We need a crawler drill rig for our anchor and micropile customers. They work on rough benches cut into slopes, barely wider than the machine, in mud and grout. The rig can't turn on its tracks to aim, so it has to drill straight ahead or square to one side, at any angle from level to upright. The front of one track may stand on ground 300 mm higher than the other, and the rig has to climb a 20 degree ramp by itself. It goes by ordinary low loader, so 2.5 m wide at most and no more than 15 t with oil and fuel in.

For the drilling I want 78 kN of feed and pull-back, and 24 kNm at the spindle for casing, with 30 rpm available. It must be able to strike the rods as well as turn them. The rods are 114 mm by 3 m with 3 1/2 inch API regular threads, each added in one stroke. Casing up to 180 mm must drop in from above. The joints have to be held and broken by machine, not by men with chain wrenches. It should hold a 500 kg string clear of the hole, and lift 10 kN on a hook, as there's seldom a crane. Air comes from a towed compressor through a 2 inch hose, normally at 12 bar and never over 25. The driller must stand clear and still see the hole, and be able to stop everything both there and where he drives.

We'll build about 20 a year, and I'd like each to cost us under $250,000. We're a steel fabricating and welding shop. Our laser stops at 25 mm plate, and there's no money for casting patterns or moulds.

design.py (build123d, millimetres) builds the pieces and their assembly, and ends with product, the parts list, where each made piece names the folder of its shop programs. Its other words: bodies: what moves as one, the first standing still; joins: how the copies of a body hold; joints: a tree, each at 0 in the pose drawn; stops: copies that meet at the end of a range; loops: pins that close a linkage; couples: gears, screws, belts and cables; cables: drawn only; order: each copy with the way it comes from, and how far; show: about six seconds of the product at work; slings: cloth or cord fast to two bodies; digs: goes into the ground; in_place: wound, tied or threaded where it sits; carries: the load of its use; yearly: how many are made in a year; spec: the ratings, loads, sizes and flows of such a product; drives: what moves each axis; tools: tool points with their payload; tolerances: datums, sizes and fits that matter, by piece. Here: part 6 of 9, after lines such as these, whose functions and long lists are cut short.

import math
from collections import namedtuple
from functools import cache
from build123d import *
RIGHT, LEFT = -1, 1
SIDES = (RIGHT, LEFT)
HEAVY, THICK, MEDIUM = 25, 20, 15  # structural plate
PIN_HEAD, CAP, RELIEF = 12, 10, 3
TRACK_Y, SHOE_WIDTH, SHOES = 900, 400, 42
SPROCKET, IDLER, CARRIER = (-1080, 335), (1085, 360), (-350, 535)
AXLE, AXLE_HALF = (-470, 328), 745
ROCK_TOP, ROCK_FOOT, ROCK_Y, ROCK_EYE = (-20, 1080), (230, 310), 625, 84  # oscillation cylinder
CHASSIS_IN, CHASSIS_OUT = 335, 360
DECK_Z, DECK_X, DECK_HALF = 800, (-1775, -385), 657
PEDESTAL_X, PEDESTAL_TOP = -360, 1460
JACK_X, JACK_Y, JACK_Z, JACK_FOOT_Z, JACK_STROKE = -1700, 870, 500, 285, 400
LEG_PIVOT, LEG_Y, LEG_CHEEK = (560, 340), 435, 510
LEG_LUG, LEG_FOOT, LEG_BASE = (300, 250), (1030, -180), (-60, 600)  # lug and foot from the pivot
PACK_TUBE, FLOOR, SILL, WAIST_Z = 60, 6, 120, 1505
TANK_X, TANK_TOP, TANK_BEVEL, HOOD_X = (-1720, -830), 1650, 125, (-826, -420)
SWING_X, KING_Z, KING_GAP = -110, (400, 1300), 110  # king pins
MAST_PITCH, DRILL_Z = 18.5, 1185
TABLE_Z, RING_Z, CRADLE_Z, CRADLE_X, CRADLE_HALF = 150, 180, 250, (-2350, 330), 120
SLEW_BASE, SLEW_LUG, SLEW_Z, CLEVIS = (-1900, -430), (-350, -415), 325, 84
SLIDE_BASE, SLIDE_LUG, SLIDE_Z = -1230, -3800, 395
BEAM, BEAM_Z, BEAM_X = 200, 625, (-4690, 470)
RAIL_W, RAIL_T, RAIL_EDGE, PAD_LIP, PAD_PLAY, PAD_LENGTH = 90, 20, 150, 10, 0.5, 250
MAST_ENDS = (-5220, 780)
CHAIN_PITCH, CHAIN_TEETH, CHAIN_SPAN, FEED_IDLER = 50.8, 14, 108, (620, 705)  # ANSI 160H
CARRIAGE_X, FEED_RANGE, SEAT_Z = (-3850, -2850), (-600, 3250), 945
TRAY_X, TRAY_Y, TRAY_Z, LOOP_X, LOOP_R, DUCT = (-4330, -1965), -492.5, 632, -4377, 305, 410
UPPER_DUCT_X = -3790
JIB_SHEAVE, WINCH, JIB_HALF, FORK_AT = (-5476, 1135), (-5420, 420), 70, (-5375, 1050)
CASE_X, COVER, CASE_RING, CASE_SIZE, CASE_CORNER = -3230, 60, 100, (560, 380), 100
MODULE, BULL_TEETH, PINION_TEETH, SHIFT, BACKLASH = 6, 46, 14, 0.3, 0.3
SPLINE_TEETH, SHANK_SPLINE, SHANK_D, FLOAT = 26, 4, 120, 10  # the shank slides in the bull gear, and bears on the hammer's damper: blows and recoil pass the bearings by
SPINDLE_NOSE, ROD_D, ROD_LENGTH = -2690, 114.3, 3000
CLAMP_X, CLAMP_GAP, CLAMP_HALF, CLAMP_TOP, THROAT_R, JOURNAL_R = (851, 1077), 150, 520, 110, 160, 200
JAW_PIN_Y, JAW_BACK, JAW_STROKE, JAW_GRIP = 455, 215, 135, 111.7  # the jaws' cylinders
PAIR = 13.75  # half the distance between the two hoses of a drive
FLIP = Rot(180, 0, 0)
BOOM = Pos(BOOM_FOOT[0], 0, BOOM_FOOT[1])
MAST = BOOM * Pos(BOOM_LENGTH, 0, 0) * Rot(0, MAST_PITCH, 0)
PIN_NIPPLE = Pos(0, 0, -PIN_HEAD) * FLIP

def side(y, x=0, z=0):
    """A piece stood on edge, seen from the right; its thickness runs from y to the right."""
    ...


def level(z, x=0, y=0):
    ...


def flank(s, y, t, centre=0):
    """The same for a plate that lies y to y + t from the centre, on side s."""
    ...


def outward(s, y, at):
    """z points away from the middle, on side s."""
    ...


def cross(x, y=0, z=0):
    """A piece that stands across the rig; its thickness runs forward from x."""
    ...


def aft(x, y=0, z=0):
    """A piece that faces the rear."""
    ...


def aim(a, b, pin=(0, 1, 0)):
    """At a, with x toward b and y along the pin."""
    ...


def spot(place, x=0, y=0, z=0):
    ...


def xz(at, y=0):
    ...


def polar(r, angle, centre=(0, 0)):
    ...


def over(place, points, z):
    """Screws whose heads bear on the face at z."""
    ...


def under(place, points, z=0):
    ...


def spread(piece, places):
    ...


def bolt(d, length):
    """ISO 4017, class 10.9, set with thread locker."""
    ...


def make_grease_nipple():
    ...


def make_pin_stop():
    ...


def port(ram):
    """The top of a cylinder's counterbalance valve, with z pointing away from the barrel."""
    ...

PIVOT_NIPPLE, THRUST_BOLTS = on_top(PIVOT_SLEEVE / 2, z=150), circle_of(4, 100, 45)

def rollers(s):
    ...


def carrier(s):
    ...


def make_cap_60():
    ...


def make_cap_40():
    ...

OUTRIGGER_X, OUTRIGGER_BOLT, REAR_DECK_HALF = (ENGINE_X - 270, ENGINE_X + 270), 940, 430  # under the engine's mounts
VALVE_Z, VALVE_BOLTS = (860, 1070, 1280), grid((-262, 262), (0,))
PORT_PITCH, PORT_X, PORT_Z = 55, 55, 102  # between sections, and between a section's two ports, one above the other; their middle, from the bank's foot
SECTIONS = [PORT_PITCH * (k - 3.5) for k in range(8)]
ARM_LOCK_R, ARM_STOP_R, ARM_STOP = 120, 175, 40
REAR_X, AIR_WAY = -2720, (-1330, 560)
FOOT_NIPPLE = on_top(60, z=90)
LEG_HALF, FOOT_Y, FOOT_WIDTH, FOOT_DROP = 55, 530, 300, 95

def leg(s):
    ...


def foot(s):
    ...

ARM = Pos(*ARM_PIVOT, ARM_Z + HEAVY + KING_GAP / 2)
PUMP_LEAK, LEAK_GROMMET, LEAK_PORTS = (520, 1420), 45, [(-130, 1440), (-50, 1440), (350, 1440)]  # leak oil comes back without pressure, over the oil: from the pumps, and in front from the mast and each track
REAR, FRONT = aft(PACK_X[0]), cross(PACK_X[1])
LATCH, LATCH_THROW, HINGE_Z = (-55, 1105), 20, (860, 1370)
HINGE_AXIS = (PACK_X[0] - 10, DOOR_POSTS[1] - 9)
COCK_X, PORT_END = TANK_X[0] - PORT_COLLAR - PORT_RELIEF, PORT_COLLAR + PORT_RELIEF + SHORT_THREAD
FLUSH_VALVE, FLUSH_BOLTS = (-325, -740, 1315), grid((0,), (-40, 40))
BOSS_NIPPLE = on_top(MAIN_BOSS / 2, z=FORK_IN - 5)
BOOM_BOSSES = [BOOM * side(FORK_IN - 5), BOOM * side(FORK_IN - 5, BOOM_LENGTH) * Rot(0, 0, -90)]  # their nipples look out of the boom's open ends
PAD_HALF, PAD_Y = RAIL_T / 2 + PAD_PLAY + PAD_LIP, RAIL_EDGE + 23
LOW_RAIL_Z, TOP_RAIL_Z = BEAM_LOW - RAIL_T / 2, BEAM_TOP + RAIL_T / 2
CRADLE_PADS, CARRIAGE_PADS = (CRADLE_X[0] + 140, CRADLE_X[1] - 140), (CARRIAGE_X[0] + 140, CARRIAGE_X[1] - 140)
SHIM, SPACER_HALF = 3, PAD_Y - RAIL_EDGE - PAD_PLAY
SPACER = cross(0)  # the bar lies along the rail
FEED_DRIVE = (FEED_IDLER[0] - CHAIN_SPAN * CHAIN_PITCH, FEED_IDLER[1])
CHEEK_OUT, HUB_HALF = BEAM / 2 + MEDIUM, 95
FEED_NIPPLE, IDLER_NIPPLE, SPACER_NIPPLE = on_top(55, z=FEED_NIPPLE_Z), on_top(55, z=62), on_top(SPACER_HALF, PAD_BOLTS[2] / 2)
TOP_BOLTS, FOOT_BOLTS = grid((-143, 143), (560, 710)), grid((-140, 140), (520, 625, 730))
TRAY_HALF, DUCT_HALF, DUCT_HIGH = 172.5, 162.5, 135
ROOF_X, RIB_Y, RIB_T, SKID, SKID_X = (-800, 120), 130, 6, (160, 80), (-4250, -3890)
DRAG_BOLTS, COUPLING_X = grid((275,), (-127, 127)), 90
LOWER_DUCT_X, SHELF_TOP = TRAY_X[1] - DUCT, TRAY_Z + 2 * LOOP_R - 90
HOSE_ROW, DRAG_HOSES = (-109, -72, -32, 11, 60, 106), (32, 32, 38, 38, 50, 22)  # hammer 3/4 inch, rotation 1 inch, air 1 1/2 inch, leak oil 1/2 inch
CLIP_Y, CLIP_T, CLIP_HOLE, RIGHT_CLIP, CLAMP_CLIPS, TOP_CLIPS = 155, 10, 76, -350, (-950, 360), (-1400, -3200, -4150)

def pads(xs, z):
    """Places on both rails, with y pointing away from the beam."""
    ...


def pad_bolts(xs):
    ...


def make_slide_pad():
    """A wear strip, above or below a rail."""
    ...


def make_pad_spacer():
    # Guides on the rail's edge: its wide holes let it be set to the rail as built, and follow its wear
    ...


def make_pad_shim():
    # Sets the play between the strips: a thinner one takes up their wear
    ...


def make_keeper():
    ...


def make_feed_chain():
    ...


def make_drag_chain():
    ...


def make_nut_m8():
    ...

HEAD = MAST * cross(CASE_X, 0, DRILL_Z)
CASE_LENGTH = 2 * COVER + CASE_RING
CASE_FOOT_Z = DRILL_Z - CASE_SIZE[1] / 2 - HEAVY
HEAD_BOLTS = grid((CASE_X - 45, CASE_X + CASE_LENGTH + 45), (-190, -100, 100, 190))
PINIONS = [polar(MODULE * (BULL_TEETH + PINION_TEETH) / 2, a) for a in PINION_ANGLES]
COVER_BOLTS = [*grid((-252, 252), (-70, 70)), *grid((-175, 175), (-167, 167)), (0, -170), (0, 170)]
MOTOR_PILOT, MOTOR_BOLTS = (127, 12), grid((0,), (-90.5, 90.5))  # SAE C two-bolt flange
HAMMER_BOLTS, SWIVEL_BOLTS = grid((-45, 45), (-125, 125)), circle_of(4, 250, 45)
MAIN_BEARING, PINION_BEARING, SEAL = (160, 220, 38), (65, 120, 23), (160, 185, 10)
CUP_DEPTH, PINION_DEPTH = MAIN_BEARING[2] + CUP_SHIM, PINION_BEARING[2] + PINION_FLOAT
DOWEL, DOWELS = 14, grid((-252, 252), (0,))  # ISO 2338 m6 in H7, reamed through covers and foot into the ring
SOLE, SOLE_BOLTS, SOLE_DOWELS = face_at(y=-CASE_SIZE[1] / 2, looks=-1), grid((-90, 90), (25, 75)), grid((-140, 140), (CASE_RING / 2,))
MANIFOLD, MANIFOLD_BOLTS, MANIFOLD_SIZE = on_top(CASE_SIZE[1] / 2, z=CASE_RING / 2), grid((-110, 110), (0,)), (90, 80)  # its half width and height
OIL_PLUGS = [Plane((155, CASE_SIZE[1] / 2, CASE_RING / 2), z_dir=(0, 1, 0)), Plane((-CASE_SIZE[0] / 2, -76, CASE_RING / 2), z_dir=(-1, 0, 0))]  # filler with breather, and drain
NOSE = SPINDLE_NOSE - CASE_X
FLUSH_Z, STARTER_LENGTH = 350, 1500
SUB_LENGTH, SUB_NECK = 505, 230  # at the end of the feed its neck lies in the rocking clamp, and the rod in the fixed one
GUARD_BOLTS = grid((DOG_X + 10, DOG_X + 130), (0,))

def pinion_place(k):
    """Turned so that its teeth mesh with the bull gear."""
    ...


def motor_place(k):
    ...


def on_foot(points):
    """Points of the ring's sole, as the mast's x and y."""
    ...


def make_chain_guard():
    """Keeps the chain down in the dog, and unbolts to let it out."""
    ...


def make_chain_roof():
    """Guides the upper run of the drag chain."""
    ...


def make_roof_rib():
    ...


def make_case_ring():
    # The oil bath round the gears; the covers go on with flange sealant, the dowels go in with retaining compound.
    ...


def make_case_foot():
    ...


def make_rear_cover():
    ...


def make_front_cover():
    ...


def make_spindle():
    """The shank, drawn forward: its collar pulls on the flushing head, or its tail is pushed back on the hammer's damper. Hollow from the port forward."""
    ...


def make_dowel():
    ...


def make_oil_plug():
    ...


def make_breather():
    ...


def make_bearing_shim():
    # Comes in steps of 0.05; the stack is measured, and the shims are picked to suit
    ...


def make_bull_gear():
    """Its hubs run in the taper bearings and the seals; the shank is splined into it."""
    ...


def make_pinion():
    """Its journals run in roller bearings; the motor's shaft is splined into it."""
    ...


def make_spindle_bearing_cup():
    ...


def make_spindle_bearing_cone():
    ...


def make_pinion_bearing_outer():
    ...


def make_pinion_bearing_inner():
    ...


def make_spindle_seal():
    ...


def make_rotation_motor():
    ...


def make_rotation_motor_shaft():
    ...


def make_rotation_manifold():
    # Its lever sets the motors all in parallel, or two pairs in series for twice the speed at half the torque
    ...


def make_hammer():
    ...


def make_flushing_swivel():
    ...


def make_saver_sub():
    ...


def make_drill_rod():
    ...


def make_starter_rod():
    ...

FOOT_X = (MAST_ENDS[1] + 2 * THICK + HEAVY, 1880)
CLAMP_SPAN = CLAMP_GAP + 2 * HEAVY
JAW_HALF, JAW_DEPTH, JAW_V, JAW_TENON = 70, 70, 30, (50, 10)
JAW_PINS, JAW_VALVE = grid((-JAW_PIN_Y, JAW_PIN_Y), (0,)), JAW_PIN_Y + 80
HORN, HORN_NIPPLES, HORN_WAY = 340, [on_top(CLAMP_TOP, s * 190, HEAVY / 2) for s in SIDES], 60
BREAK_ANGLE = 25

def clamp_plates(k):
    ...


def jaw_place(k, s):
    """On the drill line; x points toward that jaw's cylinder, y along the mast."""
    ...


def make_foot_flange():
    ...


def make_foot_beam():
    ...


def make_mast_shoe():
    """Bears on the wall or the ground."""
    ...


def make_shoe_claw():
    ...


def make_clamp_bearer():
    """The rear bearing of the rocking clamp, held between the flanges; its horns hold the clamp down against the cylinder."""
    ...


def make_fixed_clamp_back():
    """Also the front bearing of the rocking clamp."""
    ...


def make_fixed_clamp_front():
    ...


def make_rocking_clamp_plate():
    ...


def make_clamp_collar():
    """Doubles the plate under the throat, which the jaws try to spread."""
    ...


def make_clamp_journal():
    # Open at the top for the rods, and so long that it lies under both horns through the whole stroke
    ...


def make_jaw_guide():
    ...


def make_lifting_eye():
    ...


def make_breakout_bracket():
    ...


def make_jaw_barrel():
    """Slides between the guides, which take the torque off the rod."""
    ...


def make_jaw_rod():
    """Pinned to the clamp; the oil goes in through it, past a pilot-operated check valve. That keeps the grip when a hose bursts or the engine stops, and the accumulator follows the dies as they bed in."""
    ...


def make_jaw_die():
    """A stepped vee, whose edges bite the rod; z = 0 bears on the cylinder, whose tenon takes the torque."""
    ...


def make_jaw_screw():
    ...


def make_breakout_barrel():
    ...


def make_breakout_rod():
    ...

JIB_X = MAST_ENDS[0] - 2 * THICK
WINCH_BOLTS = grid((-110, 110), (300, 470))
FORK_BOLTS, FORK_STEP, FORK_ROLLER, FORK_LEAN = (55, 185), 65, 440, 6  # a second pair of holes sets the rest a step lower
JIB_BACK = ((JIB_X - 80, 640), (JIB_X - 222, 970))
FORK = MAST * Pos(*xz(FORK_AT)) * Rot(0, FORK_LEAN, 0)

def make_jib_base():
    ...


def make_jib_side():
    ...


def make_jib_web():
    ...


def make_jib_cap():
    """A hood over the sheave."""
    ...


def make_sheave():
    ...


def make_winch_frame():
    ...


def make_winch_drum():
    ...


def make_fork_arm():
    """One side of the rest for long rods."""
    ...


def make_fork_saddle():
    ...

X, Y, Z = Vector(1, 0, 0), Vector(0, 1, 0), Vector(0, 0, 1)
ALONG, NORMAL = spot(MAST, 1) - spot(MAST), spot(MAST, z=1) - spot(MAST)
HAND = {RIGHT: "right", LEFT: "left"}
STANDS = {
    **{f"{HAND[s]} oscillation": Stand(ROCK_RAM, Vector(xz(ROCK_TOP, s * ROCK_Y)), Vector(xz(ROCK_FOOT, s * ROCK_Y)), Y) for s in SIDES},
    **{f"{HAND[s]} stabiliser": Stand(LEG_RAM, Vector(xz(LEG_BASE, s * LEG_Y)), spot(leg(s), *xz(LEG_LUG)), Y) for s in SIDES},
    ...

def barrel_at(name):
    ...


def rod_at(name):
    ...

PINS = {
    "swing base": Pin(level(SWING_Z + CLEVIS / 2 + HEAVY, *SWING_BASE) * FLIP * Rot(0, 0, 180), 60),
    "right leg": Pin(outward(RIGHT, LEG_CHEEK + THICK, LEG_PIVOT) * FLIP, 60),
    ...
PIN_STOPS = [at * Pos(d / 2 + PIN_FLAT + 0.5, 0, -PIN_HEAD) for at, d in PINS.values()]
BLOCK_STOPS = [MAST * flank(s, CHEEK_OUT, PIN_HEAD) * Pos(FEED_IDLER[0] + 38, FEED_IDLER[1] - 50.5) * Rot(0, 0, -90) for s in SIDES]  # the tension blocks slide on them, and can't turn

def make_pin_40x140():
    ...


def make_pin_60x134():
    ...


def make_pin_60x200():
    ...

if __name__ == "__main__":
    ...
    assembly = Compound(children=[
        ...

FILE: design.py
        MAST * Pos(UPPER_DUCT_X, TRAY_Y, SHELF_TOP) * make_chain_roof(),  # Chain roof-1
        *spread(make_roof_rib(), [MAST * Pos(UPPER_DUCT_X, TRAY_Y, SHELF_TOP + DUCT_HIGH + 4) * flank(s, RIB_Y, RIB_T) for s in SIDES]),  # Roof rib
        *spread(make_keeper(), pads(CARRIAGE_PADS, TOP_RAIL_Z - PAD_HALF - THICK)),  # Keeper
        *spread(bolt(16, 80), under(MAST, pad_bolts(CARRIAGE_PADS), TOP_RAIL_Z - PAD_HALF - THICK)),  # Bolt M16x80
        MAST * side(0) * make_feed_chain(),  # Feed chain-1
        MAST * cross(0, 0, SEAT_Z) * make_chain_guard(),  # Chain guard-1
        *spread(bolt(12, 45), over(MAST, GUARD_BOLTS, CASE_FOOT_Z)),  # Bolt M12x45
        MAST * Pos(0, TRAY_Y) * make_drag_chain(),  # Drag chain-1
        *spread(bolt(8, 25), under(MAST * Pos(LOWER_DUCT_X, TRAY_Y), DRAG_BOLTS, TRAY_Z - 4)),  # Bolt M8x25
        *spread(make_nut_m8(), over(MAST * Pos(LOWER_DUCT_X, TRAY_Y), DRAG_BOLTS, TRAY_Z + 8)),  # Nut M8
        *spread(bolt(8, 30), under(MAST * Pos(UPPER_DUCT_X, TRAY_Y), DRAG_BOLTS, SHELF_TOP - 12)),  # Bolt M8x30
        *spread(make_nut_m8(), over(MAST * Pos(UPPER_DUCT_X, TRAY_Y), DRAG_BOLTS, SHELF_TOP + 8)),  # Nut M8
        HEAD * level(COVER) * make_case_ring(),  # Case ring-1
        MAST * level(CASE_FOOT_Z) * make_case_foot(),  # Case foot-1
        *spread(make_dowel(), under(HEAD, DOWELS, COVER + 20) + over(HEAD, DOWELS, COVER + CASE_RING - 20)),  # Dowel
        *spread(make_dowel(), over(MAST, on_foot(SOLE_DOWELS), CASE_FOOT_Z + HEAVY - 20)),  # Dowel
        *spread(bolt(24, 60), under(MAST, on_foot(SOLE_BOLTS), CASE_FOOT_Z)),  # Bolt M24x60
        HEAD * level(COVER) * OIL_PLUGS[0].location * make_breather(),  # Breather-1
        HEAD * level(COVER) * OIL_PLUGS[1].location * make_oil_plug(),  # Oil plug-1
        HEAD * level(CASE_LENGTH) * Rot(0, 180, 0) * make_front_cover(),  # Front cover-1
        *spread(bolt(12, 80), over(HEAD, COVER_BOLTS, CASE_LENGTH)),  # Bolt M12x80
        pinion_place(0) * make_pinion(),  # Pinion-1
        pinion_place(0) * level(CASE_RING) * make_pinion_bearing_inner(),  # Pinion bearing inner-1
        pinion_place(0) * level(CASE_RING) * make_pinion_bearing_outer(),  # Pinion bearing outer-1
        pinion_place(1) * make_pinion(),  # Pinion-2
        pinion_place(1) * level(CASE_RING) * make_pinion_bearing_inner(),  # Pinion bearing inner-2
        pinion_place(1) * level(CASE_RING) * make_pinion_bearing_outer(),  # Pinion bearing outer-2
        pinion_place(2) * make_pinion(),  # Pinion-3
        pinion_place(2) * level(CASE_RING) * make_pinion_bearing_inner(),  # Pinion bearing inner-3
        pinion_place(2) * level(CASE_RING) * make_pinion_bearing_outer(),  # Pinion bearing outer-3
        pinion_place(3) * make_pinion(),  # Pinion-4
        pinion_place(3) * level(CASE_RING) * make_pinion_bearing_inner(),  # Pinion bearing inner-4
        pinion_place(3) * level(CASE_RING) * make_pinion_bearing_outer(),  # Pinion bearing outer-4
        HEAD * make_bull_gear(),  # Bull gear-1
        *spread(make_spindle_bearing_cone(), [HEAD * level(COVER - MAIN_BEARING[2]), HEAD * level(COVER + CASE_RING + MAIN_BEARING[2]) * FLIP]),  # Spindle bearing cone
        *spread(make_spindle_bearing_cup(), [HEAD * level(COVER - MAIN_BEARING[2]), HEAD * level(COVER + CASE_RING + MAIN_BEARING[2]) * FLIP]),  # Spindle bearing cup
        *spread(make_bearing_shim(), [HEAD * level(COVER - CUP_DEPTH), HEAD * level(COVER + CASE_RING + CUP_DEPTH) * FLIP]),  # Bearing shim
        pinion_place(0) * level(-PINION_BEARING[2]) * make_pinion_bearing_inner(),  # Pinion bearing inner-5
        pinion_place(0) * level(-PINION_BEARING[2]) * make_pinion_bearing_outer(),  # Pinion bearing outer-5
        pinion_place(1) * level(-PINION_BEARING[2]) * make_pinion_bearing_inner(),  # Pinion bearing inner-6
        pinion_place(1) * level(-PINION_BEARING[2]) * make_pinion_bearing_outer(),  # Pinion bearing outer-6
        pinion_place(2) * level(-PINION_BEARING[2]) * make_pinion_bearing_inner(),  # Pinion bearing inner-7
        pinion_place(2) * level(-PINION_BEARING[2]) * make_pinion_bearing_outer(),  # Pinion bearing outer-7
        pinion_place(3) * level(-PINION_BEARING[2]) * make_pinion_bearing_inner(),  # Pinion bearing inner-8
        pinion_place(3) * level(-PINION_BEARING[2]) * make_pinion_bearing_outer(),  # Pinion bearing outer-8
        HEAD * make_rear_cover(),  # Rear cover-1
        *spread(bolt(12, 80), under(HEAD, COVER_BOLTS)),  # Bolt M12x80
        HEAD * level(1) * make_spindle_seal(),  # Spindle seal-1
        HEAD * level(CASE_LENGTH - 1) * FLIP * make_spindle_seal(),  # Spindle seal-2
        *spread(bolt(20, 50), over(MAST, HEAD_BOLTS, CASE_FOOT_Z + HEAVY)),  # Bolt M20x50
        motor_place(0) * make_rotation_motor(),  # Rotation motor-1
        pinion_place(0) * make_rotation_motor_shaft(),  # Rotation motor shaft-1
        *spread(bolt(16, 45), under(motor_place(0), MOTOR_BOLTS, -20)),  # Bolt M16x45
        motor_place(1) * make_rotation_motor(),  # Rotation motor-2
        pinion_place(1) * make_rotation_motor_shaft(),  # Rotation motor shaft-2
        *spread(bolt(16, 45), under(motor_place(1), MOTOR_BOLTS, -20)),  # Bolt M16x45
        motor_place(2) * make_rotation_motor(),  # Rotation motor-3
        pinion_place(2) * make_rotation_motor_shaft(),  # Rotation motor shaft-3
        *spread(bolt(16, 45), under(motor_place(2), MOTOR_BOLTS, -20)),  # Bolt M16x45
        motor_place(3) * make_rotation_motor(),  # Rotation motor-4
        pinion_place(3) * make_rotation_motor_shaft(),  # Rotation motor shaft-4
        *spread(bolt(16, 45), under(motor_place(3), MOTOR_BOLTS, -20)),  # Bolt M16x45
        HEAD * make_hammer(),  # Hammer-1
        *spread(bolt(16, 50), under(HEAD, HAMMER_BOLTS, -30)),  # Bolt M16x50
        HEAD * make_spindle(),  # Spindle-1
        HEAD * level(CASE_LENGTH) * make_flushing_swivel(),  # Flushing swivel-1
        *spread(bolt(12, 35), over(HEAD, SWIVEL_BOLTS, CASE_LENGTH + 18)),  # Bolt M12x35
        HEAD * level(COVER) * MANIFOLD * make_rotation_manifold(),  # Rotation manifold-1
        *spread(bolt(12, 35), over(HEAD * level(COVER) * MANIFOLD, MANIFOLD_BOLTS, 15)),  # Bolt M12x35
        HEAD * level(NOSE) * make_saver_sub(),  # Saver sub-1
        MAST * cross(FOOT_X[0], 0, BEAM_Z) * make_foot_beam(),  # Foot beam-1
        MAST * cross(FOOT_X[0] - THICK) * make_foot_flange(),  # Foot flange-1
        *spread(make_breakout_bracket(), [MAST * cross(CLAMP_X[0] + x) for x in (0, HEAVY + CLAMP_GAP)]),  # Breakout bracket
        clamp_plates(1)[0] * make_fixed_clamp_back(),  # Fixed clamp back-1
        *spread(make_jaw_guide(), [jaw_place(1, s) * level(z) for s in SIDES for z in (-JAW_HALF - HEAVY, JAW_HALF)]),  # Jaw guide
        clamp_plates(1)[1] * make_fixed_clamp_front(),  # Fixed clamp front-1
        MAST * cross(FOOT_X[1]) * make_mast_shoe(),  # Mast shoe-1
        *spread(make_shoe_claw(), [MAST * flank(s, 55, THICK) for s in SIDES]),  # Shoe claw
        jaw_place(1, RIGHT) * make_jaw_rod(),  # Jaw rod-1
        jaw_place(1, RIGHT) * make_jaw_barrel(),  # Jaw barrel-1
        jaw_place(1, RIGHT) * aft(JAW_BACK) * Rot(0, 0, 90) * make_jaw_die(),  # Jaw die-1
        jaw_place(1, RIGHT) * aft(JAW_BACK - JAW_DEPTH + JAW_V + 17) * make_jaw_screw(),  # Jaw screw-1
        PINS["right fixed jaw"].at * make_pin_60x200(),  # Pin 60x200-1
        PINS["right fixed jaw"].at * level(CLAMP_SPAN) * make_cap_60(),  # Cap 60-11
        PINS["right fixed jaw"].at * level(CLAMP_SPAN) * level(CAP) * bolt(16, 35),  # Bolt M16x35-29

        jaw_place(1, LEFT) * make_jaw_rod(),  # Jaw rod-2
        jaw_place(1, LEFT) * make_jaw_barrel(),  # Jaw barrel-2
        jaw_place(1, LEFT) * aft(JAW_BACK) * Rot(0, 0, 90) * make_jaw_die(),  # Jaw die-2
        jaw_place(1, LEFT) * aft(JAW_BACK - JAW_DEPTH + JAW_V + 17) * make_jaw_screw(),  # Jaw screw-2
        PINS["left fixed jaw"].at * make_pin_60x200(),  # Pin 60x200-2
        PINS["left fixed jaw"].at * level(CLAMP_SPAN) * make_cap_60(),  # Cap 60-12
        PINS["left fixed jaw"].at * level(CLAMP_SPAN) * level(CAP) * bolt(16, 35),  # Bolt M16x35-30
        clamp_plates(0)[0] * make_rocking_clamp_plate(),  # Rocking clamp plate-1
        *spread(make_jaw_guide(), [jaw_place(0, s) * level(z) for s in SIDES for z in (-JAW_HALF - HEAVY, JAW_HALF)]),  # Jaw guide
        clamp_plates(0)[1] * make_rocking_clamp_plate(),  # Rocking clamp plate-2
        jaw_place(0, LEFT) * side(MEDIUM / 2, 230, JAW_HALF + HEAVY) * make_lifting_eye(),  # Lifting eye-1
        *spread(make_clamp_collar(), [clamp_plates(0)[0] * level(z) for z in (-HEAVY, CLAMP_SPAN)]),  # Clamp collar
        *spread(make_clamp_journal(), [clamp_plates(0)[0] * level(z) for z in (-2 * HEAVY, CLAMP_SPAN + HEAVY)]),  # Clamp journal
        jaw_place(0, RIGHT) * make_jaw_rod(),  # Jaw rod-3
        jaw_place(0, RIGHT) * make_jaw_barrel(),  # Jaw barrel-3
        jaw_place(0, RIGHT) * aft(JAW_BACK) * Rot(0, 0, 90) * make_jaw_die(),  # Jaw die-3
        jaw_place(0, RIGHT) * aft(JAW_BACK - JAW_DEPTH + JAW_V + 17) * make_jaw_screw(),  # Jaw screw-3
        PINS["right rocking jaw"].at * make_pin_60x200(),  # Pin 60x200-3
        PINS["right rocking jaw"].at * level(CLAMP_SPAN) * make_cap_60(),  # Cap 60-13
        PINS["right rocking jaw"].at * level(CLAMP_SPAN) * level(CAP) * bolt(16, 35),  # Bolt M16x35-31
        jaw_place(0, LEFT) * make_jaw_rod(),  # Jaw rod-4
        jaw_place(0, LEFT) * make_jaw_barrel(),  # Jaw barrel-4
        jaw_place(0, LEFT) * aft(JAW_BACK) * Rot(0, 0, 90) * make_jaw_die(),  # Jaw die-4
        jaw_place(0, LEFT) * aft(JAW_BACK - JAW_DEPTH + JAW_V + 17) * make_jaw_screw(),  # Jaw screw-4
        PINS["left rocking jaw"].at * make_pin_60x200(),  # Pin 60x200-4
        PINS["left rocking jaw"].at * level(CLAMP_SPAN) * make_cap_60(),  # Cap 60-14
        PINS["left rocking jaw"].at * level(CLAMP_SPAN) * level(CAP) * bolt(16, 35),  # Bolt M16x35-32
        barrel_at("breakout") * make_breakout_barrel(),  # Breakout barrel-1
        rod_at("breakout") * make_breakout_rod(),  # Breakout rod-1
        PINS["breakout base"].at * make_pin_60x200(),  # Pin 60x200-5
        PINS["breakout base"].at * level(CLAMP_SPAN) * make_cap_60(),  # Cap 60-15
        PINS["breakout base"].at * level(CLAMP_SPAN) * level(CAP) * bolt(16, 35),  # Bolt M16x35-33
        PINS["breakout lug"].at * make_pin_60x200(),  # Pin 60x200-6
        PINS["breakout lug"].at * level(CLAMP_SPAN) * make_cap_60(),  # Cap 60-16
        PINS["breakout lug"].at * level(CLAMP_SPAN) * level(CAP) * bolt(16, 35),  # Bolt M16x35-34
        MAST * cross(MAST_ENDS[1] + THICK, 0, DRILL_Z) * make_clamp_bearer(),  # Clamp bearer-1
        *spread(bolt(20, 65), under(MAST * cross(MAST_ENDS[1]), FOOT_BOLTS)),  # Bolt M20x65
        MAST * cross(JIB_X) * make_jib_base(),  # Jib base-1
        *spread(make_jib_side(), [MAST * flank(s, JIB_HALF - 12, 12) for s in SIDES]),  # Jib side
        MAST * aim(*map(xz, JIB_BACK)) * make_jib_web(),  # Jib web-1
        MAST * Rot(0, 0, -90) * make_jib_cap(),  # Jib cap-1
        MAST * side(0, *JIB_SHEAVE) * make_sheave(),  # Sheave-1
        PINS["sheave"].at * make_pin_40x140(),  # Pin 40x140-1
        PINS["sheave"].at * level(2 * JIB_HALF) * make_cap_40(),  # Cap 40-1
        PINS["sheave"].at * level(2 * JIB_HALF) * level(CAP) * bolt(16, 35),  # Bolt M16x35-35
        *spread(make_fork_arm(), [FORK * Rot(0, 0, turn) for turn in (0, 180)]),  # Fork arm
        *spread(bolt(12, 25), [FORK * outward(s, JIB_HALF + 10, (0, z)) for s in SIDES for z in FORK_BOLTS]),  # Bolt M12x25
        FORK * side(JIB_HALF, 0, FORK_ROLLER) * make_fork_saddle(),  # Fork saddle-1
        *spread(bolt(16, 35), [FORK * outward(s, JIB_HALF + 10, (0, FORK_ROLLER)) for s in SIDES]),  # Bolt M16x35
        MAST * Pos(*xz(WINCH)) * make_winch_frame(),  # Winch frame-1
        MAST * side(0, *WINCH) * make_winch_drum(),  # Winch drum-1
        *spread(bolt(12, 35), over(MAST * cross(JIB_X), WINCH_BOLTS, THICK)),  # Bolt M12x35
        *spread(bolt(16, 40), over(MAST * cross(MAST_ENDS[0]), TOP_BOLTS, 0)),  # Bolt M16x40
        *spread(make_slide_pad(), pads(CRADLE_PADS, LOW_RAIL_Z + PAD_HALF - PAD_LIP) + pads(CRADLE_PADS, LOW_RAIL_Z - PAD_HALF)),  # Slide pad
        *spread(make_pad_spacer(), [place * SPACER for place in pads(CRADLE_PADS, LOW_RAIL_Z + SHIM / 2)]),  # Pad spacer
        *spread(make_pad_shim(), pads(CRADLE_PADS, LOW_RAIL_Z - PAD_HALF + PAD_LIP)),  # Pad shim
        *spread(make_keeper(), pads(CRADLE_PADS, LOW_RAIL_Z + PAD_HALF)),  # Keeper
        *spread(bolt(16, 80), over(MAST, pad_bolts(CRADLE_PADS), LOW_RAIL_Z + PAD_HALF + THICK)),  # Bolt M16x80
        *spread(make_pin_stop(), PIN_STOPS + BLOCK_STOPS),  # Pin stop
        PINS["slide lug"].at * make_pin_60x134(),  # Pin 60x134-3
        PINS["slide lug"].at * level(CLEVIS + 2 * HEAVY) * make_cap_60(),  # Cap 60-17
        PINS["slide lug"].at * level(CLEVIS + 2 * HEAVY) * level(CAP) * bolt(16, 35),  # Bolt M16x35-38
        HEAD * level(NOSE + SUB_LENGTH) * make_drill_rod(),  # Drill rod-1
        HEAD * level(NOSE + SUB_LENGTH + ROD_LENGTH) * make_starter_rod(),  # Starter rod-1
        *spread(make_grease_nipple(), [outward(s, TRACK_Y - 150, AXLE) * Rot(0, 0, 90 + 90 * s) * PIVOT_NIPPLE for s in SIDES]),  # Grease nipple
        *spread(make_grease_nipple(), [foot(s) * side((FOOT_WIDTH - 1) / 2) * FOOT_NIPPLE for s in SIDES]),  # Grease nipple
        *spread(make_grease_nipple(), [outward(s, LEG_CHEEK + THICK, at) * FLIP * PIN_NIPPLE for s in SIDES for at in (LEG_PIVOT, LEG_BASE)]),  # Grease nipple
        ARM * level(KING_GAP / 2 + HEAVY) * FLIP * PIN_NIPPLE * make_grease_nipple(),  # Grease nipple-9
        *spread(make_grease_nipple(), [level(KING_Z[0], SWING_X) * PIN_NIPPLE, level(KING_Z[1] + KING_GAP + 2 * HEAVY, SWING_X) * FLIP * PIN_NIPPLE]),  # Grease nipple
        *spread(make_grease_nipple(), [PINS["lift base"].at * PIN_NIPPLE, *(boss * BOSS_NIPPLE for boss in BOOM_BOSSES)]),  # Grease nipple
        MAST * outward(RIGHT, BEAM / 2, FEED_DRIVE) * FEED_NIPPLE * make_grease_nipple(),  # Grease nipple-15
        MAST * side(HUB_HALF, *FEED_IDLER) * IDLER_NIPPLE * make_grease_nipple(),  # Grease nipple-16
        MAST * side(JIB_HALF, *JIB_SHEAVE) * PIN_NIPPLE * make_grease_nipple(),  # Grease nipple-17
        *spread(make_grease_nipple(), [MAST * cross(x, 0, DRILL_Z) * place for x in (MAST_ENDS[1] + THICK, CLAMP_X[1]) for place in HORN_NIPPLES]),  # Grease nipple
        *spread(make_grease_nipple(), [place * SPACER_NIPPLE for place in pads(CARRIAGE_PADS, TOP_RAIL_Z + SHIM / 2) + pads(CRADLE_PADS, LOW_RAIL_Z + SHIM / 2)]),  # Grease nipple
    ])


# ---------------------------------------------------------------- how it moves
def hinge(name, on, moves, at, axis, swing=None, **more):
    return {"name": name, "type": "hinge", "on": on, "moves": moves, "at": at, "axis": axis, **({"range": swing} if swing else {}), **more}


def slide(name, on, moves, at, axis, travel, **more):
    return {"name": name, "type": "slide", "on": on, "moves": moves, "at": at, "axis": axis, "range": travel, **more}


def cylinder(name, on):
    """The barrel swings on its pin and the rod slides in it; the rod's pin closes the loop."""
    ram, base, tip, axis = STANDS[name]
    out = (tip - base).length - ram.closed
    return [hinge(f"{name} barrel", on, f"{name} barrel", base, axis), slide(f"{name} rod", f"{name} barrel", f"{name} rod", base, (tip - base).normalized(), [-out, ram.stroke - out])]


def rod_pin(name, link):
    return {"between": [f"{name} rod", link], "at": STANDS[name].tip, "axis": STANDS[name].pin}


def drive(joint, fixed, moving, k, rated, peak, speed, brake=True):
    return {"joint": joint, "by": [f"{fixed}-{k}", f"{moving}-{k}"], "rated": rated, "peak": peak, "speed": speed, "brake": brake}


NUMBERED = [(1, RIGHT, "right"), (2, LEFT, "left")]
JAWS = [(1, 1, RIGHT, "right fixed jaw"), (2, 1, LEFT, "left fixed jaw"), (3, 0, RIGHT, "right rocking jaw"), (4, 0, LEFT, "left rocking jaw")]
DOOR_SWING = 36  # as far as the platform's rail lets it; the door lifts off its pins for work inside
MAST_RAISED = {"boom lift": 40, "mast tilt": 25}  # clear of the transport rest

JOINTS = [
    *(joint for k, s, hand in NUMBERED for joint in (
        hinge(f"{hand} oscillation", "chassis", f"{hand} track frame", xz(AXLE, s * TRACK_Y), -Y, [-15, 15]),
        *cylinder(f"{hand} oscillation", "chassis"),
        hinge(f"{hand} track", f"{hand} track frame", f"{hand} sprocket", xz(SPROCKET, s * TRACK_Y), Y),
        hinge(f"{hand} idler", f"{hand} track frame", f"{hand} idler", xz(IDLER, s * TRACK_Y), Y),
        *(hinge(f"{hand} roller {n}", f"{hand} track frame", f"{hand} roller {n}", spot(place), Y) for n, place in enumerate([*rollers(s), carrier(s)], 1)),
        hinge(f"{hand} stabiliser", "chassis", f"{hand} stabiliser", spot(leg(s)), -Y, [-10, 50]),
        *cylinder(f"{hand} stabiliser", "chassis"),
        hinge(f"{hand} foot", f"{hand} stabiliser", f"{hand} foot", spot(foot(s)), Y, after={f"{hand} stabiliser": 15}, holds_by="load"),
        slide(f"{hand} jack", "chassis", f"{hand} jack", (JACK_X, s * JACK_Y, JACK_Z), -Z, [0, JACK_STROKE]))),
    hinge("boom swing", "chassis", "swing post", (SWING_X, 0, KING_Z[0] + 80), Z, [-25, 25], after=MAST_RAISED),  # the stability limiter ties its left half to the mast's swing
    *cylinder("boom swing", "chassis"),
    hinge("boom lift", "swing post", "boom", spot(BOOM), -Y, [0, 60]),
    *cylinder("boom lift", "swing post"),
    hinge("mast tilt", "boom", "positioner", spot(MAST), Y, [0, 132]),
    *cylinder("right tilt", "boom"),
    *cylinder("left tilt", "boom"),
    hinge("mast swing", "positioner", "cradle", spot(MAST, z=RING_Z + 35), NORMAL, [-95, 15], after=MAST_RAISED),
    *cylinder("mast swing", "cradle"),
    slide("mast slide", "cradle", "mast", spot(MAST, SLIDE_BASE, 0, SLIDE_Z), ALONG, [-50, 1100]),
    slide("feed", "mast", "carriage", spot(MAST, CASE_X, 0, TOP_RAIL_Z), ALONG, FEED_RANGE),
    hinge("feed sprocket", "mast", "feed sprocket", spot(MAST, *xz(FEED_DRIVE)), Y),
    hinge("feed idler", "mast", "feed idler", spot(MAST, *xz(FEED_IDLER)), Y),
    hinge("spindle", "carriage", "bull gear", spot(HEAD, z=CASE_LENGTH / 2), ALONG),
    slide("shank", "bull gear", "spindle", spot(HEAD, z=CASE_LENGTH / 2), ALONG, [-FLOAT, 0], holds_by="load"),
    *(hinge(f"pinion {k + 1}", "carriage", f"pinion {k + 1}", spot(pinion_place(k), z=CASE_RING / 2), ALONG) for k in range(4)),
    hinge("breakout", "mast", "rocking clamp", spot(jaw_place(0, LEFT)), -ALONG, [0, BREAK_ANGLE]),
    *cylinder("breakout", "mast"),
    *(slide(jaw, ("rocking clamp", "mast")[clamp], jaw, spot(jaw_place(clamp, s), JAW_BACK), -s * Y, [0, JAW_STROKE]) for k, clamp, s, jaw in JAWS),
    hinge("winch", "mast", "winch drum", spot(MAST, *xz(WINCH)), Y),
    hinge("sheave", "mast", "sheave", spot(MAST, *xz(JIB_SHEAVE)), Y),
    slide("arm lock", "chassis", "arm lock", spot(ARM, 0, -ARM_LOCK_R), Z, [0, 170], loose=True),
    hinge("control arm", "chassis", "control arm", spot(ARM), Z, [0, 90], after={"arm lock": 170}, holds_by=["Lock pin-1", "Arm ear-1"]),
    slide("latch", "door", "latch bolt", spot(REAR, *LATCH, -PACK_TUBE - 7), Y, [0, LATCH_THROW], holds_by=["Door latch-1", "Latch bolt-1"]),
    hinge("door", "chassis", "door", (*HINGE_AXIS, HINGE_Z[0]), -Z, [0, DOOR_SWING], after={"latch": LATCH_THROW}, holds_by="hand"),
]

LOOPS = [
    *(rod_pin(f"{hand} {name}", link) for hand in HAND.values() for name, link in (("oscillation", f"{hand} track frame"), ("stabiliser", f"{hand} stabiliser"), ("tilt", "positioner"))),
    rod_pin("boom swing", "swing post"),
    rod_pin("boom lift", "boom"),
    rod_pin("mast swing", "positioner"),
    rod_pin("breakout", "rocking clamp"),
]

COUPLES = [
    *({"follows": f"{hand} idler", "drive": f"{hand} track", "between": [f"Idler-{k}", f"Sprocket-{k}"], "belt": f"Track-{k}"} for k, s, hand in NUMBERED),
    *({"follows": f"{hand} roller {n}", "drive": f"{hand} track", "between": [f"Roller-{7 * (k - 1) + n}", f"Sprocket-{k}"], "belt": f"Track-{k}"} for k, s, hand in NUMBERED for n in range(1, 8)),
    {"follows": "feed sprocket", "drive": "feed", "ratio": 360 / (CHAIN_TEETH * CHAIN_PITCH), "between": ["Chain wheel-1", "Chain dog-1"], "belt": "Feed chain-1"},
    {"follows": "feed idler", "drive": "feed sprocket", "between": ["Chain wheel-2", "Chain wheel-1"], "belt": "Feed chain-1"},
    *({"follows": f"pinion {k}", "drive": "spindle", "ratio": -BULL_TEETH / PINION_TEETH, "between": [f"Pinion-{k}", "Bull gear-1"]} for k in range(1, 5)),
]

# Rated: what the work asks, with room to speed up. Peak: what 280 bar gives on the least lever, or an orbital motor's intermittent pressure.
# Counterbalance valves are the cylinders' brakes, and pilot-operated check valves those of the jaws.
DRIVES = [
    *(entry for k, s, hand in NUMBERED for entry in (
        drive(f"{hand} track", "Final drive", "Drive hub", k, 13000, 14000, 150),
        drive(f"{hand} oscillation", "Oscillation barrel", "Oscillation rod", k, 100000, 113000, 3),
        drive(f"{hand} stabiliser", "Leg barrel", "Leg rod", k, 61000, 68000, 10),
        drive(f"{hand} jack", "Jack barrel", "Jack rod", k, 80000, 178000, 50))),
    drive("boom swing", "Swing barrel", "Swing rod", 1, 35000, 60000, 5),
    drive("boom lift", "Lift barrel", "Lift rod", 1, 145000, 160000, 4),
    drive("mast tilt", "Tilt barrel", "Tilt rod", 1, 76000, 86000, 4),  # the two tilt cylinders together
    drive("mast swing", "Slew barrel", "Slew rod", 1, 78000, 88000, 4),
    drive("mast slide", "Slide barrel", "Slide rod", 1, 100000, 132000, 100),
    drive("feed", "Feed motor", "Feed shaft", 1, 78000, 92000, 250),  # the relief valves on its motor open at 210 bar
    drive("spindle", "Rotation motor", "Rotation motor shaft", 1, 22900, 24000, 180, brake=False),  # the four motors together; the full torque is for casing, the rods drawn take half
    drive("breakout", "Breakout barrel", "Breakout rod", 1, 32000, 53000, 10),
    *(drive(jaw, "Jaw rod", "Jaw barrel", k, 200000, 266000, 35) for k, clamp, s, jaw in JAWS),
    drive("winch", "Winch frame", "Winch drum", 1, 1150, 1400, 210),
]

# ---------------------------------------------------------------- hoses and wiring
# Oil: the engine drives two load-sensing pumps of 150 l/min at 280 bar, which feed three valve banks in common. Shuttle valves pass the
#   highest load from bank to bank and on to both pumps. Their limiter holds the power to 95 kW, and the banks share out what flows:
#   with the hammer on (90 l/min) the spindle turns 22 rpm, or 44 with its motors in series; alone it turns 30 or 60.
#   All the return goes through the cooler, and then through the filter into the tank. A gear pump drives the cooler's fan.
#   Lower bank: tracks, oscillation, stabilisers, jacks. Middle bank: boom swing, lift, tilt, mast swing and slide, breakout.
#   Upper bank: hammer, rotation (two sections), flushing valve, both clamps, winch, feed. Each drive has a section and two hoses.
#   The brakes of tracks, feed and winch are sprung on, and their motors' own pressure lifts them. Sleeved bundles of pilot hoses join all
#   three banks to the desk, and the lower one to the travel levers; each is drawn as one hose
#   Leak oil runs back to the tank by four lines of its own, past cooler and filter: from the pumps, from each track motor, and from the head's
#   motors through the drag chain. The motors of feed and winch drain inside, through check valves, into whichever line is the return.
#   Each suction line has a cock at the tank; the gear pump draws from the second one. Spare fuel returns to the top of its tank.
# Air: 2 inch from the rear coupling to the flushing valve, 1 1/2 inch from there to the flushing swivel, and down the rods.
#   The oiler stands by: the hose is coupled through it for a down-the-hole hammer.
# 24 V: two batteries of 12 V, 100 Ah in series; 70 mm2 to the starter (400 A), and back through the isolator.
#   The lead to the relay board (7 A) is fused at the pole, and again on the board.
#   Its relay K1 is fed through the key switch and both stop buttons in series, and feeds the fuel valve (0.8 A), the three
#   dump valves (1 A each) and the stability limiter: with the loop open the engine stops and every drive is without pressure. Beacon (0.4 A)
#   and instruments (0.5 A) hang on the fused rail; the engine's loom brings the oil pressure, temperature and speed senders.
#   The limiter (0.3 A) reads the position sensors in the cylinders of boom swing and mast swing, and holds open two pilot cut-off valves
#   (1 A each) on the middle bank: the boom swings left of centre only while the mast is within 15 degrees of lengthwise, and the mast
#   swings further only while the boom is at the centre or right of it. So the two never add their overhang to the left.
RUBBER, WORN, AIR, STEEL = "black rubber", "#3a3833 rubber", "#7b8288 rubber", "stainless steel"
Ports = namedtuple("Ports", "body point way")  # a station where the two hoses of a drive lie one above the other


def at(body, x, y, z, way=None):
    return (body, Vector(x, y, z), way and Vector(way))


def on(body, place, x, y, z, way=None):
    """A station of a hose in the frame of a link."""
    return (body, spot(place, x, y, z), way and spot(place, *way) - spot(place))


def course(stations):
    """Each station with its heading, and a direction across it that follows the hose without twist."""
    points, across, laid = [point for body, point, way in stations], Y, []
    for k, (body, point, way) in enumerate(stations):
        way = (way or (points[k + 1] - point).normalized() + (point - points[k - 1]).normalized()).normalized()
        across = across.rotate(Axis((0, 0, 0), last.cross(way)), last.get_angle(way)) if k and last.cross(way).length > 0.001 else across
        across, last = (across - way * across.dot(way) if abs(across.dot(way)) < 0.99 else X).normalized(), way
        laid.append((body, point, way, across))
    return laid


def lane(stations, aside, above=0):
    return [(body, point + across * aside + way.cross(across) * above, way) for body, point, way, across in course(stations)]


def hose(d, *stations, finish=RUBBER):
    return [{"d": d, "finish": finish, "through": [list(station) for station in lane(stations, 0)]}]


def strand(stations, s):
    """One of the two hoses of a drive."""
    return [(old.body, old.point + Z * s * PORT_PITCH / 2, old.way) if isinstance(old, Ports) else new for old, new in zip(stations, lane(stations, s * PAIR))]


def pair(*stations, d=22, finish=RUBBER):
    return [line for s in SIDES for line in hose(d, *strand(stations, s), finish=finish)]


def section(bank, k, way):
    """The elbows of one section, which point forward (1) or to the rear (-1)."""
    return Ports(*at("chassis", PEDESTAL_X - HEAVY - PORT_X + 12 * way, SECTIONS[k], VALVE_Z[bank] + PORT_Z, (way, 0, 0)))


def forward(bank, k):
    return [section(bank, k, 1), Ports(*at("chassis", PEDESTAL_X + 10, SECTIONS[k], VALVE_Z[bank] + PORT_Z, X))]


def valve(name, body=None):
    """On the valve of a cylinder."""
    return on(body or f"{name} barrel", barrel_at(name) * port(STANDS[name].ram), 0, 0, 0, -Z)


def leak_port(k):
    return at("chassis", TANK_X[1] + PORT_END, *LEAK_PORTS[k], X)


def undercarriage(s):
    hand, ks = HAND[s], [3.5 + s * (0.5 + n) for n in range(4)]
    down = [[section(0, int(k), -1), at("chassis", x, s * (290 + 15 * n), 950), at("chassis", x - 10, s * (440 + 25 * n), DECK_Z, -Z)] for n, (k, x) in enumerate(zip(ks, (-715, -655, -595, -535)))]
    return [
        *pair(*down[0], at("chassis", -900, s * 450, 670, -X), at("chassis", -1500, s * 520, 690), at("chassis", JACK_X, s * (JACK_Y - 52), 700, s * Y)),
        *pair(*down[1], at("chassis", -860, s * 540, 590), at(f"{hand} track frame", SPROCKET[0] + 30, s * (TRACK_Y - 330), SPROCKET[1] + 170), at(f"{hand} track frame", SPROCKET[0], s * (TRACK_Y - 315), SPROCKET[1] + 55, -Z)),
        *hose(22, leak_port(1 + (s == LEFT)), at("chassis", -720, s * 330 + 130, 1430), at("chassis", -775, s * 560, 1150), at("chassis", -762, s * 560, DECK_Z, -Z), at("chassis", -830, s * 600, 560),
              at(f"{hand} track frame", SPROCKET[0] + 190, s * (TRACK_Y - 315), SPROCKET[1] + 50), at(f"{hand} track frame", SPROCKET[0] + 70, s * (TRACK_Y - 315), SPROCKET[1], -X)),
        *pair(*down[2], at("chassis", -420, s * 440, 665, X), at("chassis", -200, s * LEG_Y, 740), at("chassis", 20, s * LEG_Y, 820, X), valve(f"{hand} stabiliser")),
        *pair(*down[3], at("chassis", -420, s * 570, 705), at("chassis", -260, s * ROCK_Y, 790), valve(f"{hand} oscillation")),
    ]


def along_boom(s):
    """From the valve house along the boom to the tilt pin, and in a free loop, which lets the mast swing, to a strap on the cradle."""
    loop = {RIGHT: [(220, -760, 40), (500, -720, 300), (200, -560, 480)], LEFT: [(200, 700, 110), (90, 660, 420), (-400, 480, 450)]}[s]
    return [
        at("swing post", 150, s * 330, 1310, (1, s * 0.25, -0.45)), at("boom", 620, s * 430, 1030), at("boom", 1050, s * 440, 950), at("boom", 1430, s * 470, 820),
        on("positioner", MAST, -90, s * 570, -30), on("positioner", MAST, *loop[0]), on("cradle", MAST, *loop[1]), on("cradle", MAST, *loop[2], -X),
    ]


def rolling_loop(s, x, z):
    """Back from the cradle, and round to the clip at x on the mast: the loop rolls as the mast slides."""
    return [on("cradle", MAST, x - 100, s * 480, z - 220, -X), on("cradle", MAST, x - 270, s * 370, z - 110), on("mast", MAST, x, s * CLIP_Y, z, X)]


def trunk(s, bank, k, aside, above):
    return [*forward(bank, k), at("chassis", -110, s * (245 + aside * s * 0.9), VALVE_Z[bank] + PORT_Z + above * 0.3, X), *lane(along_boom(s), aside, above)]


def to_duct(y):
    x = LOWER_DUCT_X + COUPLING_X
    return [on("mast", MAST, TRAY_X[1] + 60, TRAY_Y + y, TRAY_Z + 50, -X), on("mast", MAST, x, TRAY_Y + y, TRAY_Z + 45, -X)]


def from_duct(y):
    x = UPPER_DUCT_X + COUPLING_X
    return [on("carriage", MAST, x, TRAY_Y + y, SHELF_TOP + 45, X), on("carriage", MAST, UPPER_DUCT_X + DUCT + 30, TRAY_Y + y, SHELF_TOP + 50, X)]


def motor_port(k, z, angle):
    x, y = polar(70, angle, PINIONS[k])
    return on("carriage", HEAD, x, y, z, (*polar(-1, angle), 0))


def away(station):
    body, point, way = station
    return (body, point, -way)


def to_mast_top(z):
    return [on("mast", MAST, x, CLIP_Y, z, -X) for x in TOP_CLIPS]


def to_clamps(z):
    return [*rolling_loop(LEFT, CLAMP_CLIPS[0], z), on("mast", MAST, CLAMP_CLIPS[1], CLIP_Y, z, X), on("mast", MAST, 580, 290, z)]


def jaw_port(clamp, s, dz=0):
    return on(("rocking clamp", "mast")[clamp], jaw_place(clamp, s), JAW_VALVE, 0, dz, -X)


def manifold_port(x, y, z, way):
    return on("carriage", HEAD * level(COVER) * MANIFOLD, x, y, z, way)

def drill_head():
    lines, (half, high) = [], MANIFOLD_SIZE
    for n, (y, d) in enumerate(zip(HOSE_ROW[:4], DRAG_HOSES)):
        s, run = SIDES[n % 2], trunk(RIGHT, 2, n // 2, -58 + 39 * (n % 2), -17 + 37 * (n // 2))[2:]
        lines += hose(d, *strand(forward(2, n // 2), s), *run, on("cradle", MAST, -520, -620 + 0.8 * y, 460), on("mast", MAST, -1200, -620 + 0.8 * y, 610), *to_duct(y), finish=WORN)
        if n >= 2:
            lines += hose(26, *strand(forward(2, 2), s), run[0])
    for y, x, reach in zip(HOSE_ROW[2:4], (-10, -60), (-2900, -3000)):
        lines += hose(38, *from_duct(y), on("carriage", MAST, reach, -480, 1130), on("carriage", MAST, reach - 90, -450, 900), on("carriage", MAST, reach - 220, -370, 1100),
                      on("carriage", MAST, CASE_X + 110, x - 290, 1470), on("carriage", MAST, CASE_X + 110, x - 140, 1600), manifold_port(x, 0, high, -Z))
    for s, upper, lower in ((LEFT, 0, 3), (RIGHT, 1, 2)):
        for z, x, y, rise in ((-135, 70, 20, 0), (-205, 35, -20, 35)):
            lines += hose(22, manifold_port(s * x, 45, 45, Y), on("carriage", HEAD, s * (x + 60), 245 + rise, z + 85), motor_port(upper, z, 90))
            lines += hose(22, manifold_port(s * half, y, 55, s * X), on("carriage", HEAD, s * 245, 235 + rise, z + 170), on("carriage", HEAD, s * 285, 80, z + 20), motor_port(lower, z, 90 - s * 55))
    for y, z in zip(HOSE_ROW[:2], (-310, -400)):
        lines += hose(32, *from_duct(y), on("carriage", MAST, -3050, TRAY_Y + y + 30, 1260), on("carriage", MAST, -3130, -430, 1420), on("carriage", MAST, CASE_X + z + 40, -270, 1380), on("carriage", HEAD, -68, 30, z - 40, X))
    return lines


def head_leak():
    """From motor to motor, and through the drag chain to the tank."""
    y = HOSE_ROW[5]
    end = lambda k, dx, dy, way: on("carriage", HEAD, PINIONS[k][0] + dx, PINIONS[k][1] + dy, -280, way)
    return [
        *(line for a, b, dy in ((3, 0, 25), (1, 2, -25)) for line in hose(14, end(a, 0, dy, -Z), on("carriage", HEAD, PINIONS[a][0], 0, -345), end(b, 0, -dy, Z))),
        *hose(14, end(0, 0, 30, -Z), on("carriage", HEAD, 0, 135, -390), end(1, 0, 30, Z)),
        *hose(22, *from_duct(y), on("carriage", MAST, -3250, -370, 1130), on("carriage", MAST, -3290, -290, 1040), on("carriage", MAST, -3490, -245, 1045), on("carriage", HEAD, PINIONS[2][0] - 40, PINIONS[2][1] - 30, -400), end(2, 0, -30, Z)),
        *hose(22, leak_port(0), at("chassis", -600, -250, 1420), at("chassis", PEDESTAL_X - HEAVY, -255, VALVE_Z[2] + PORT_Z, X), *trunk(RIGHT, 2, 0, 22, 30)[2:], on("cradle", MAST, -520, -565, 490), on("mast", MAST, -1200, -560, 650), *to_duct(y), finish=WORN),
    ]


def coupling(a, b):
    """Two ferrules and a union nut, on a straight run of the air hose."""
    way = b - a
    return [line for d, *ends in ((70, 0, 0.3), (64, 0.3, 0.7), (88, 0.42, 0.58), (70, 0.7, 1)) for line in hose(d, *(("chassis", a + way * f, way) for f in ends), finish=STEEL)]


def air():
    y, (valve_x, valve_y, valve_z) = HOSE_ROW[4], FLUSH_VALVE
    tail = lambda s: at("chassis", valve_x, valve_y + s * 115, valve_z + 65, Y)
    a, b = Vector(-1230, -950, 755), Vector(-990, -950, 810)
    return [
        *hose(60, at("chassis", -3340, 450, 576, X), at("chassis", -2900, 450, 530), at("chassis", OUTRIGGER_X[0], 455, 445, X), at("chassis", JACK_X, 520, 440, X), at("chassis", AIR_WAY[0], CHASSIS_OUT, AIR_WAY[1], -Y), at("chassis", AIR_WAY[0], -CHASSIS_OUT, AIR_WAY[1], -Y),
              at("chassis", -1400, -620, 640), at("chassis", -1380, -870, 725), ("chassis", a, b - a), ("chassis", b, b - a), at("chassis", -640, -960, 940), at("chassis", -400, -1010, 1170), tail(RIGHT), finish=AIR),
        *coupling(a, b),
        *hose(70, *(at("chassis", valve_x, valve_y - out, valve_z + 65, Y) for out in (135, 70)), finish=STEEL),
        *hose(50, tail(LEFT), at("chassis", -140, -460, 1385, X), at("swing post", 200, -480, 1290), *lane(along_boom(RIGHT), -105)[1:], on("cradle", MAST, -520, -640, 520), on("mast", MAST, -1200, -600, 690), *to_duct(y), finish=WORN),
        *hose(50, *from_duct(y), on("carriage", MAST, -2760, -480, 1200), on("carriage", MAST, -2530, -500, 1060), on("carriage", MAST, -2650, -480, 915), on("carriage", MAST, -2840, -400, 1050), on("carriage", MAST, -2880, -330, 1400), on("carriage", MAST, -2885, -130, 1530), on("carriage", HEAD, 0, 150, FLUSH_Z, -Y)),
        *pair(*forward(2, 3), at("chassis", -200, -190, 1385), at("chassis", -90, -420, 1450), at("chassis", -150, -680, 1470), at("chassis", valve_x + 45, valve_y, valve_z + 148, -X), d=12),
    ]


def tie(body, place, x, y, z, r):
    """A strap round a bundle that runs along x."""
    return hose(14, *(on(body, place, x, *polar(r, a, (y, z)), (0, *polar(1, a + 90))) for a in range(0, 361, 90)), finish="#8a5a48 paint")


def to_slew_valve():
    return [on("cradle", MAST, -520, -560, 430), on("cradle", MAST, -1560, -700, 350), valve("mast swing")]
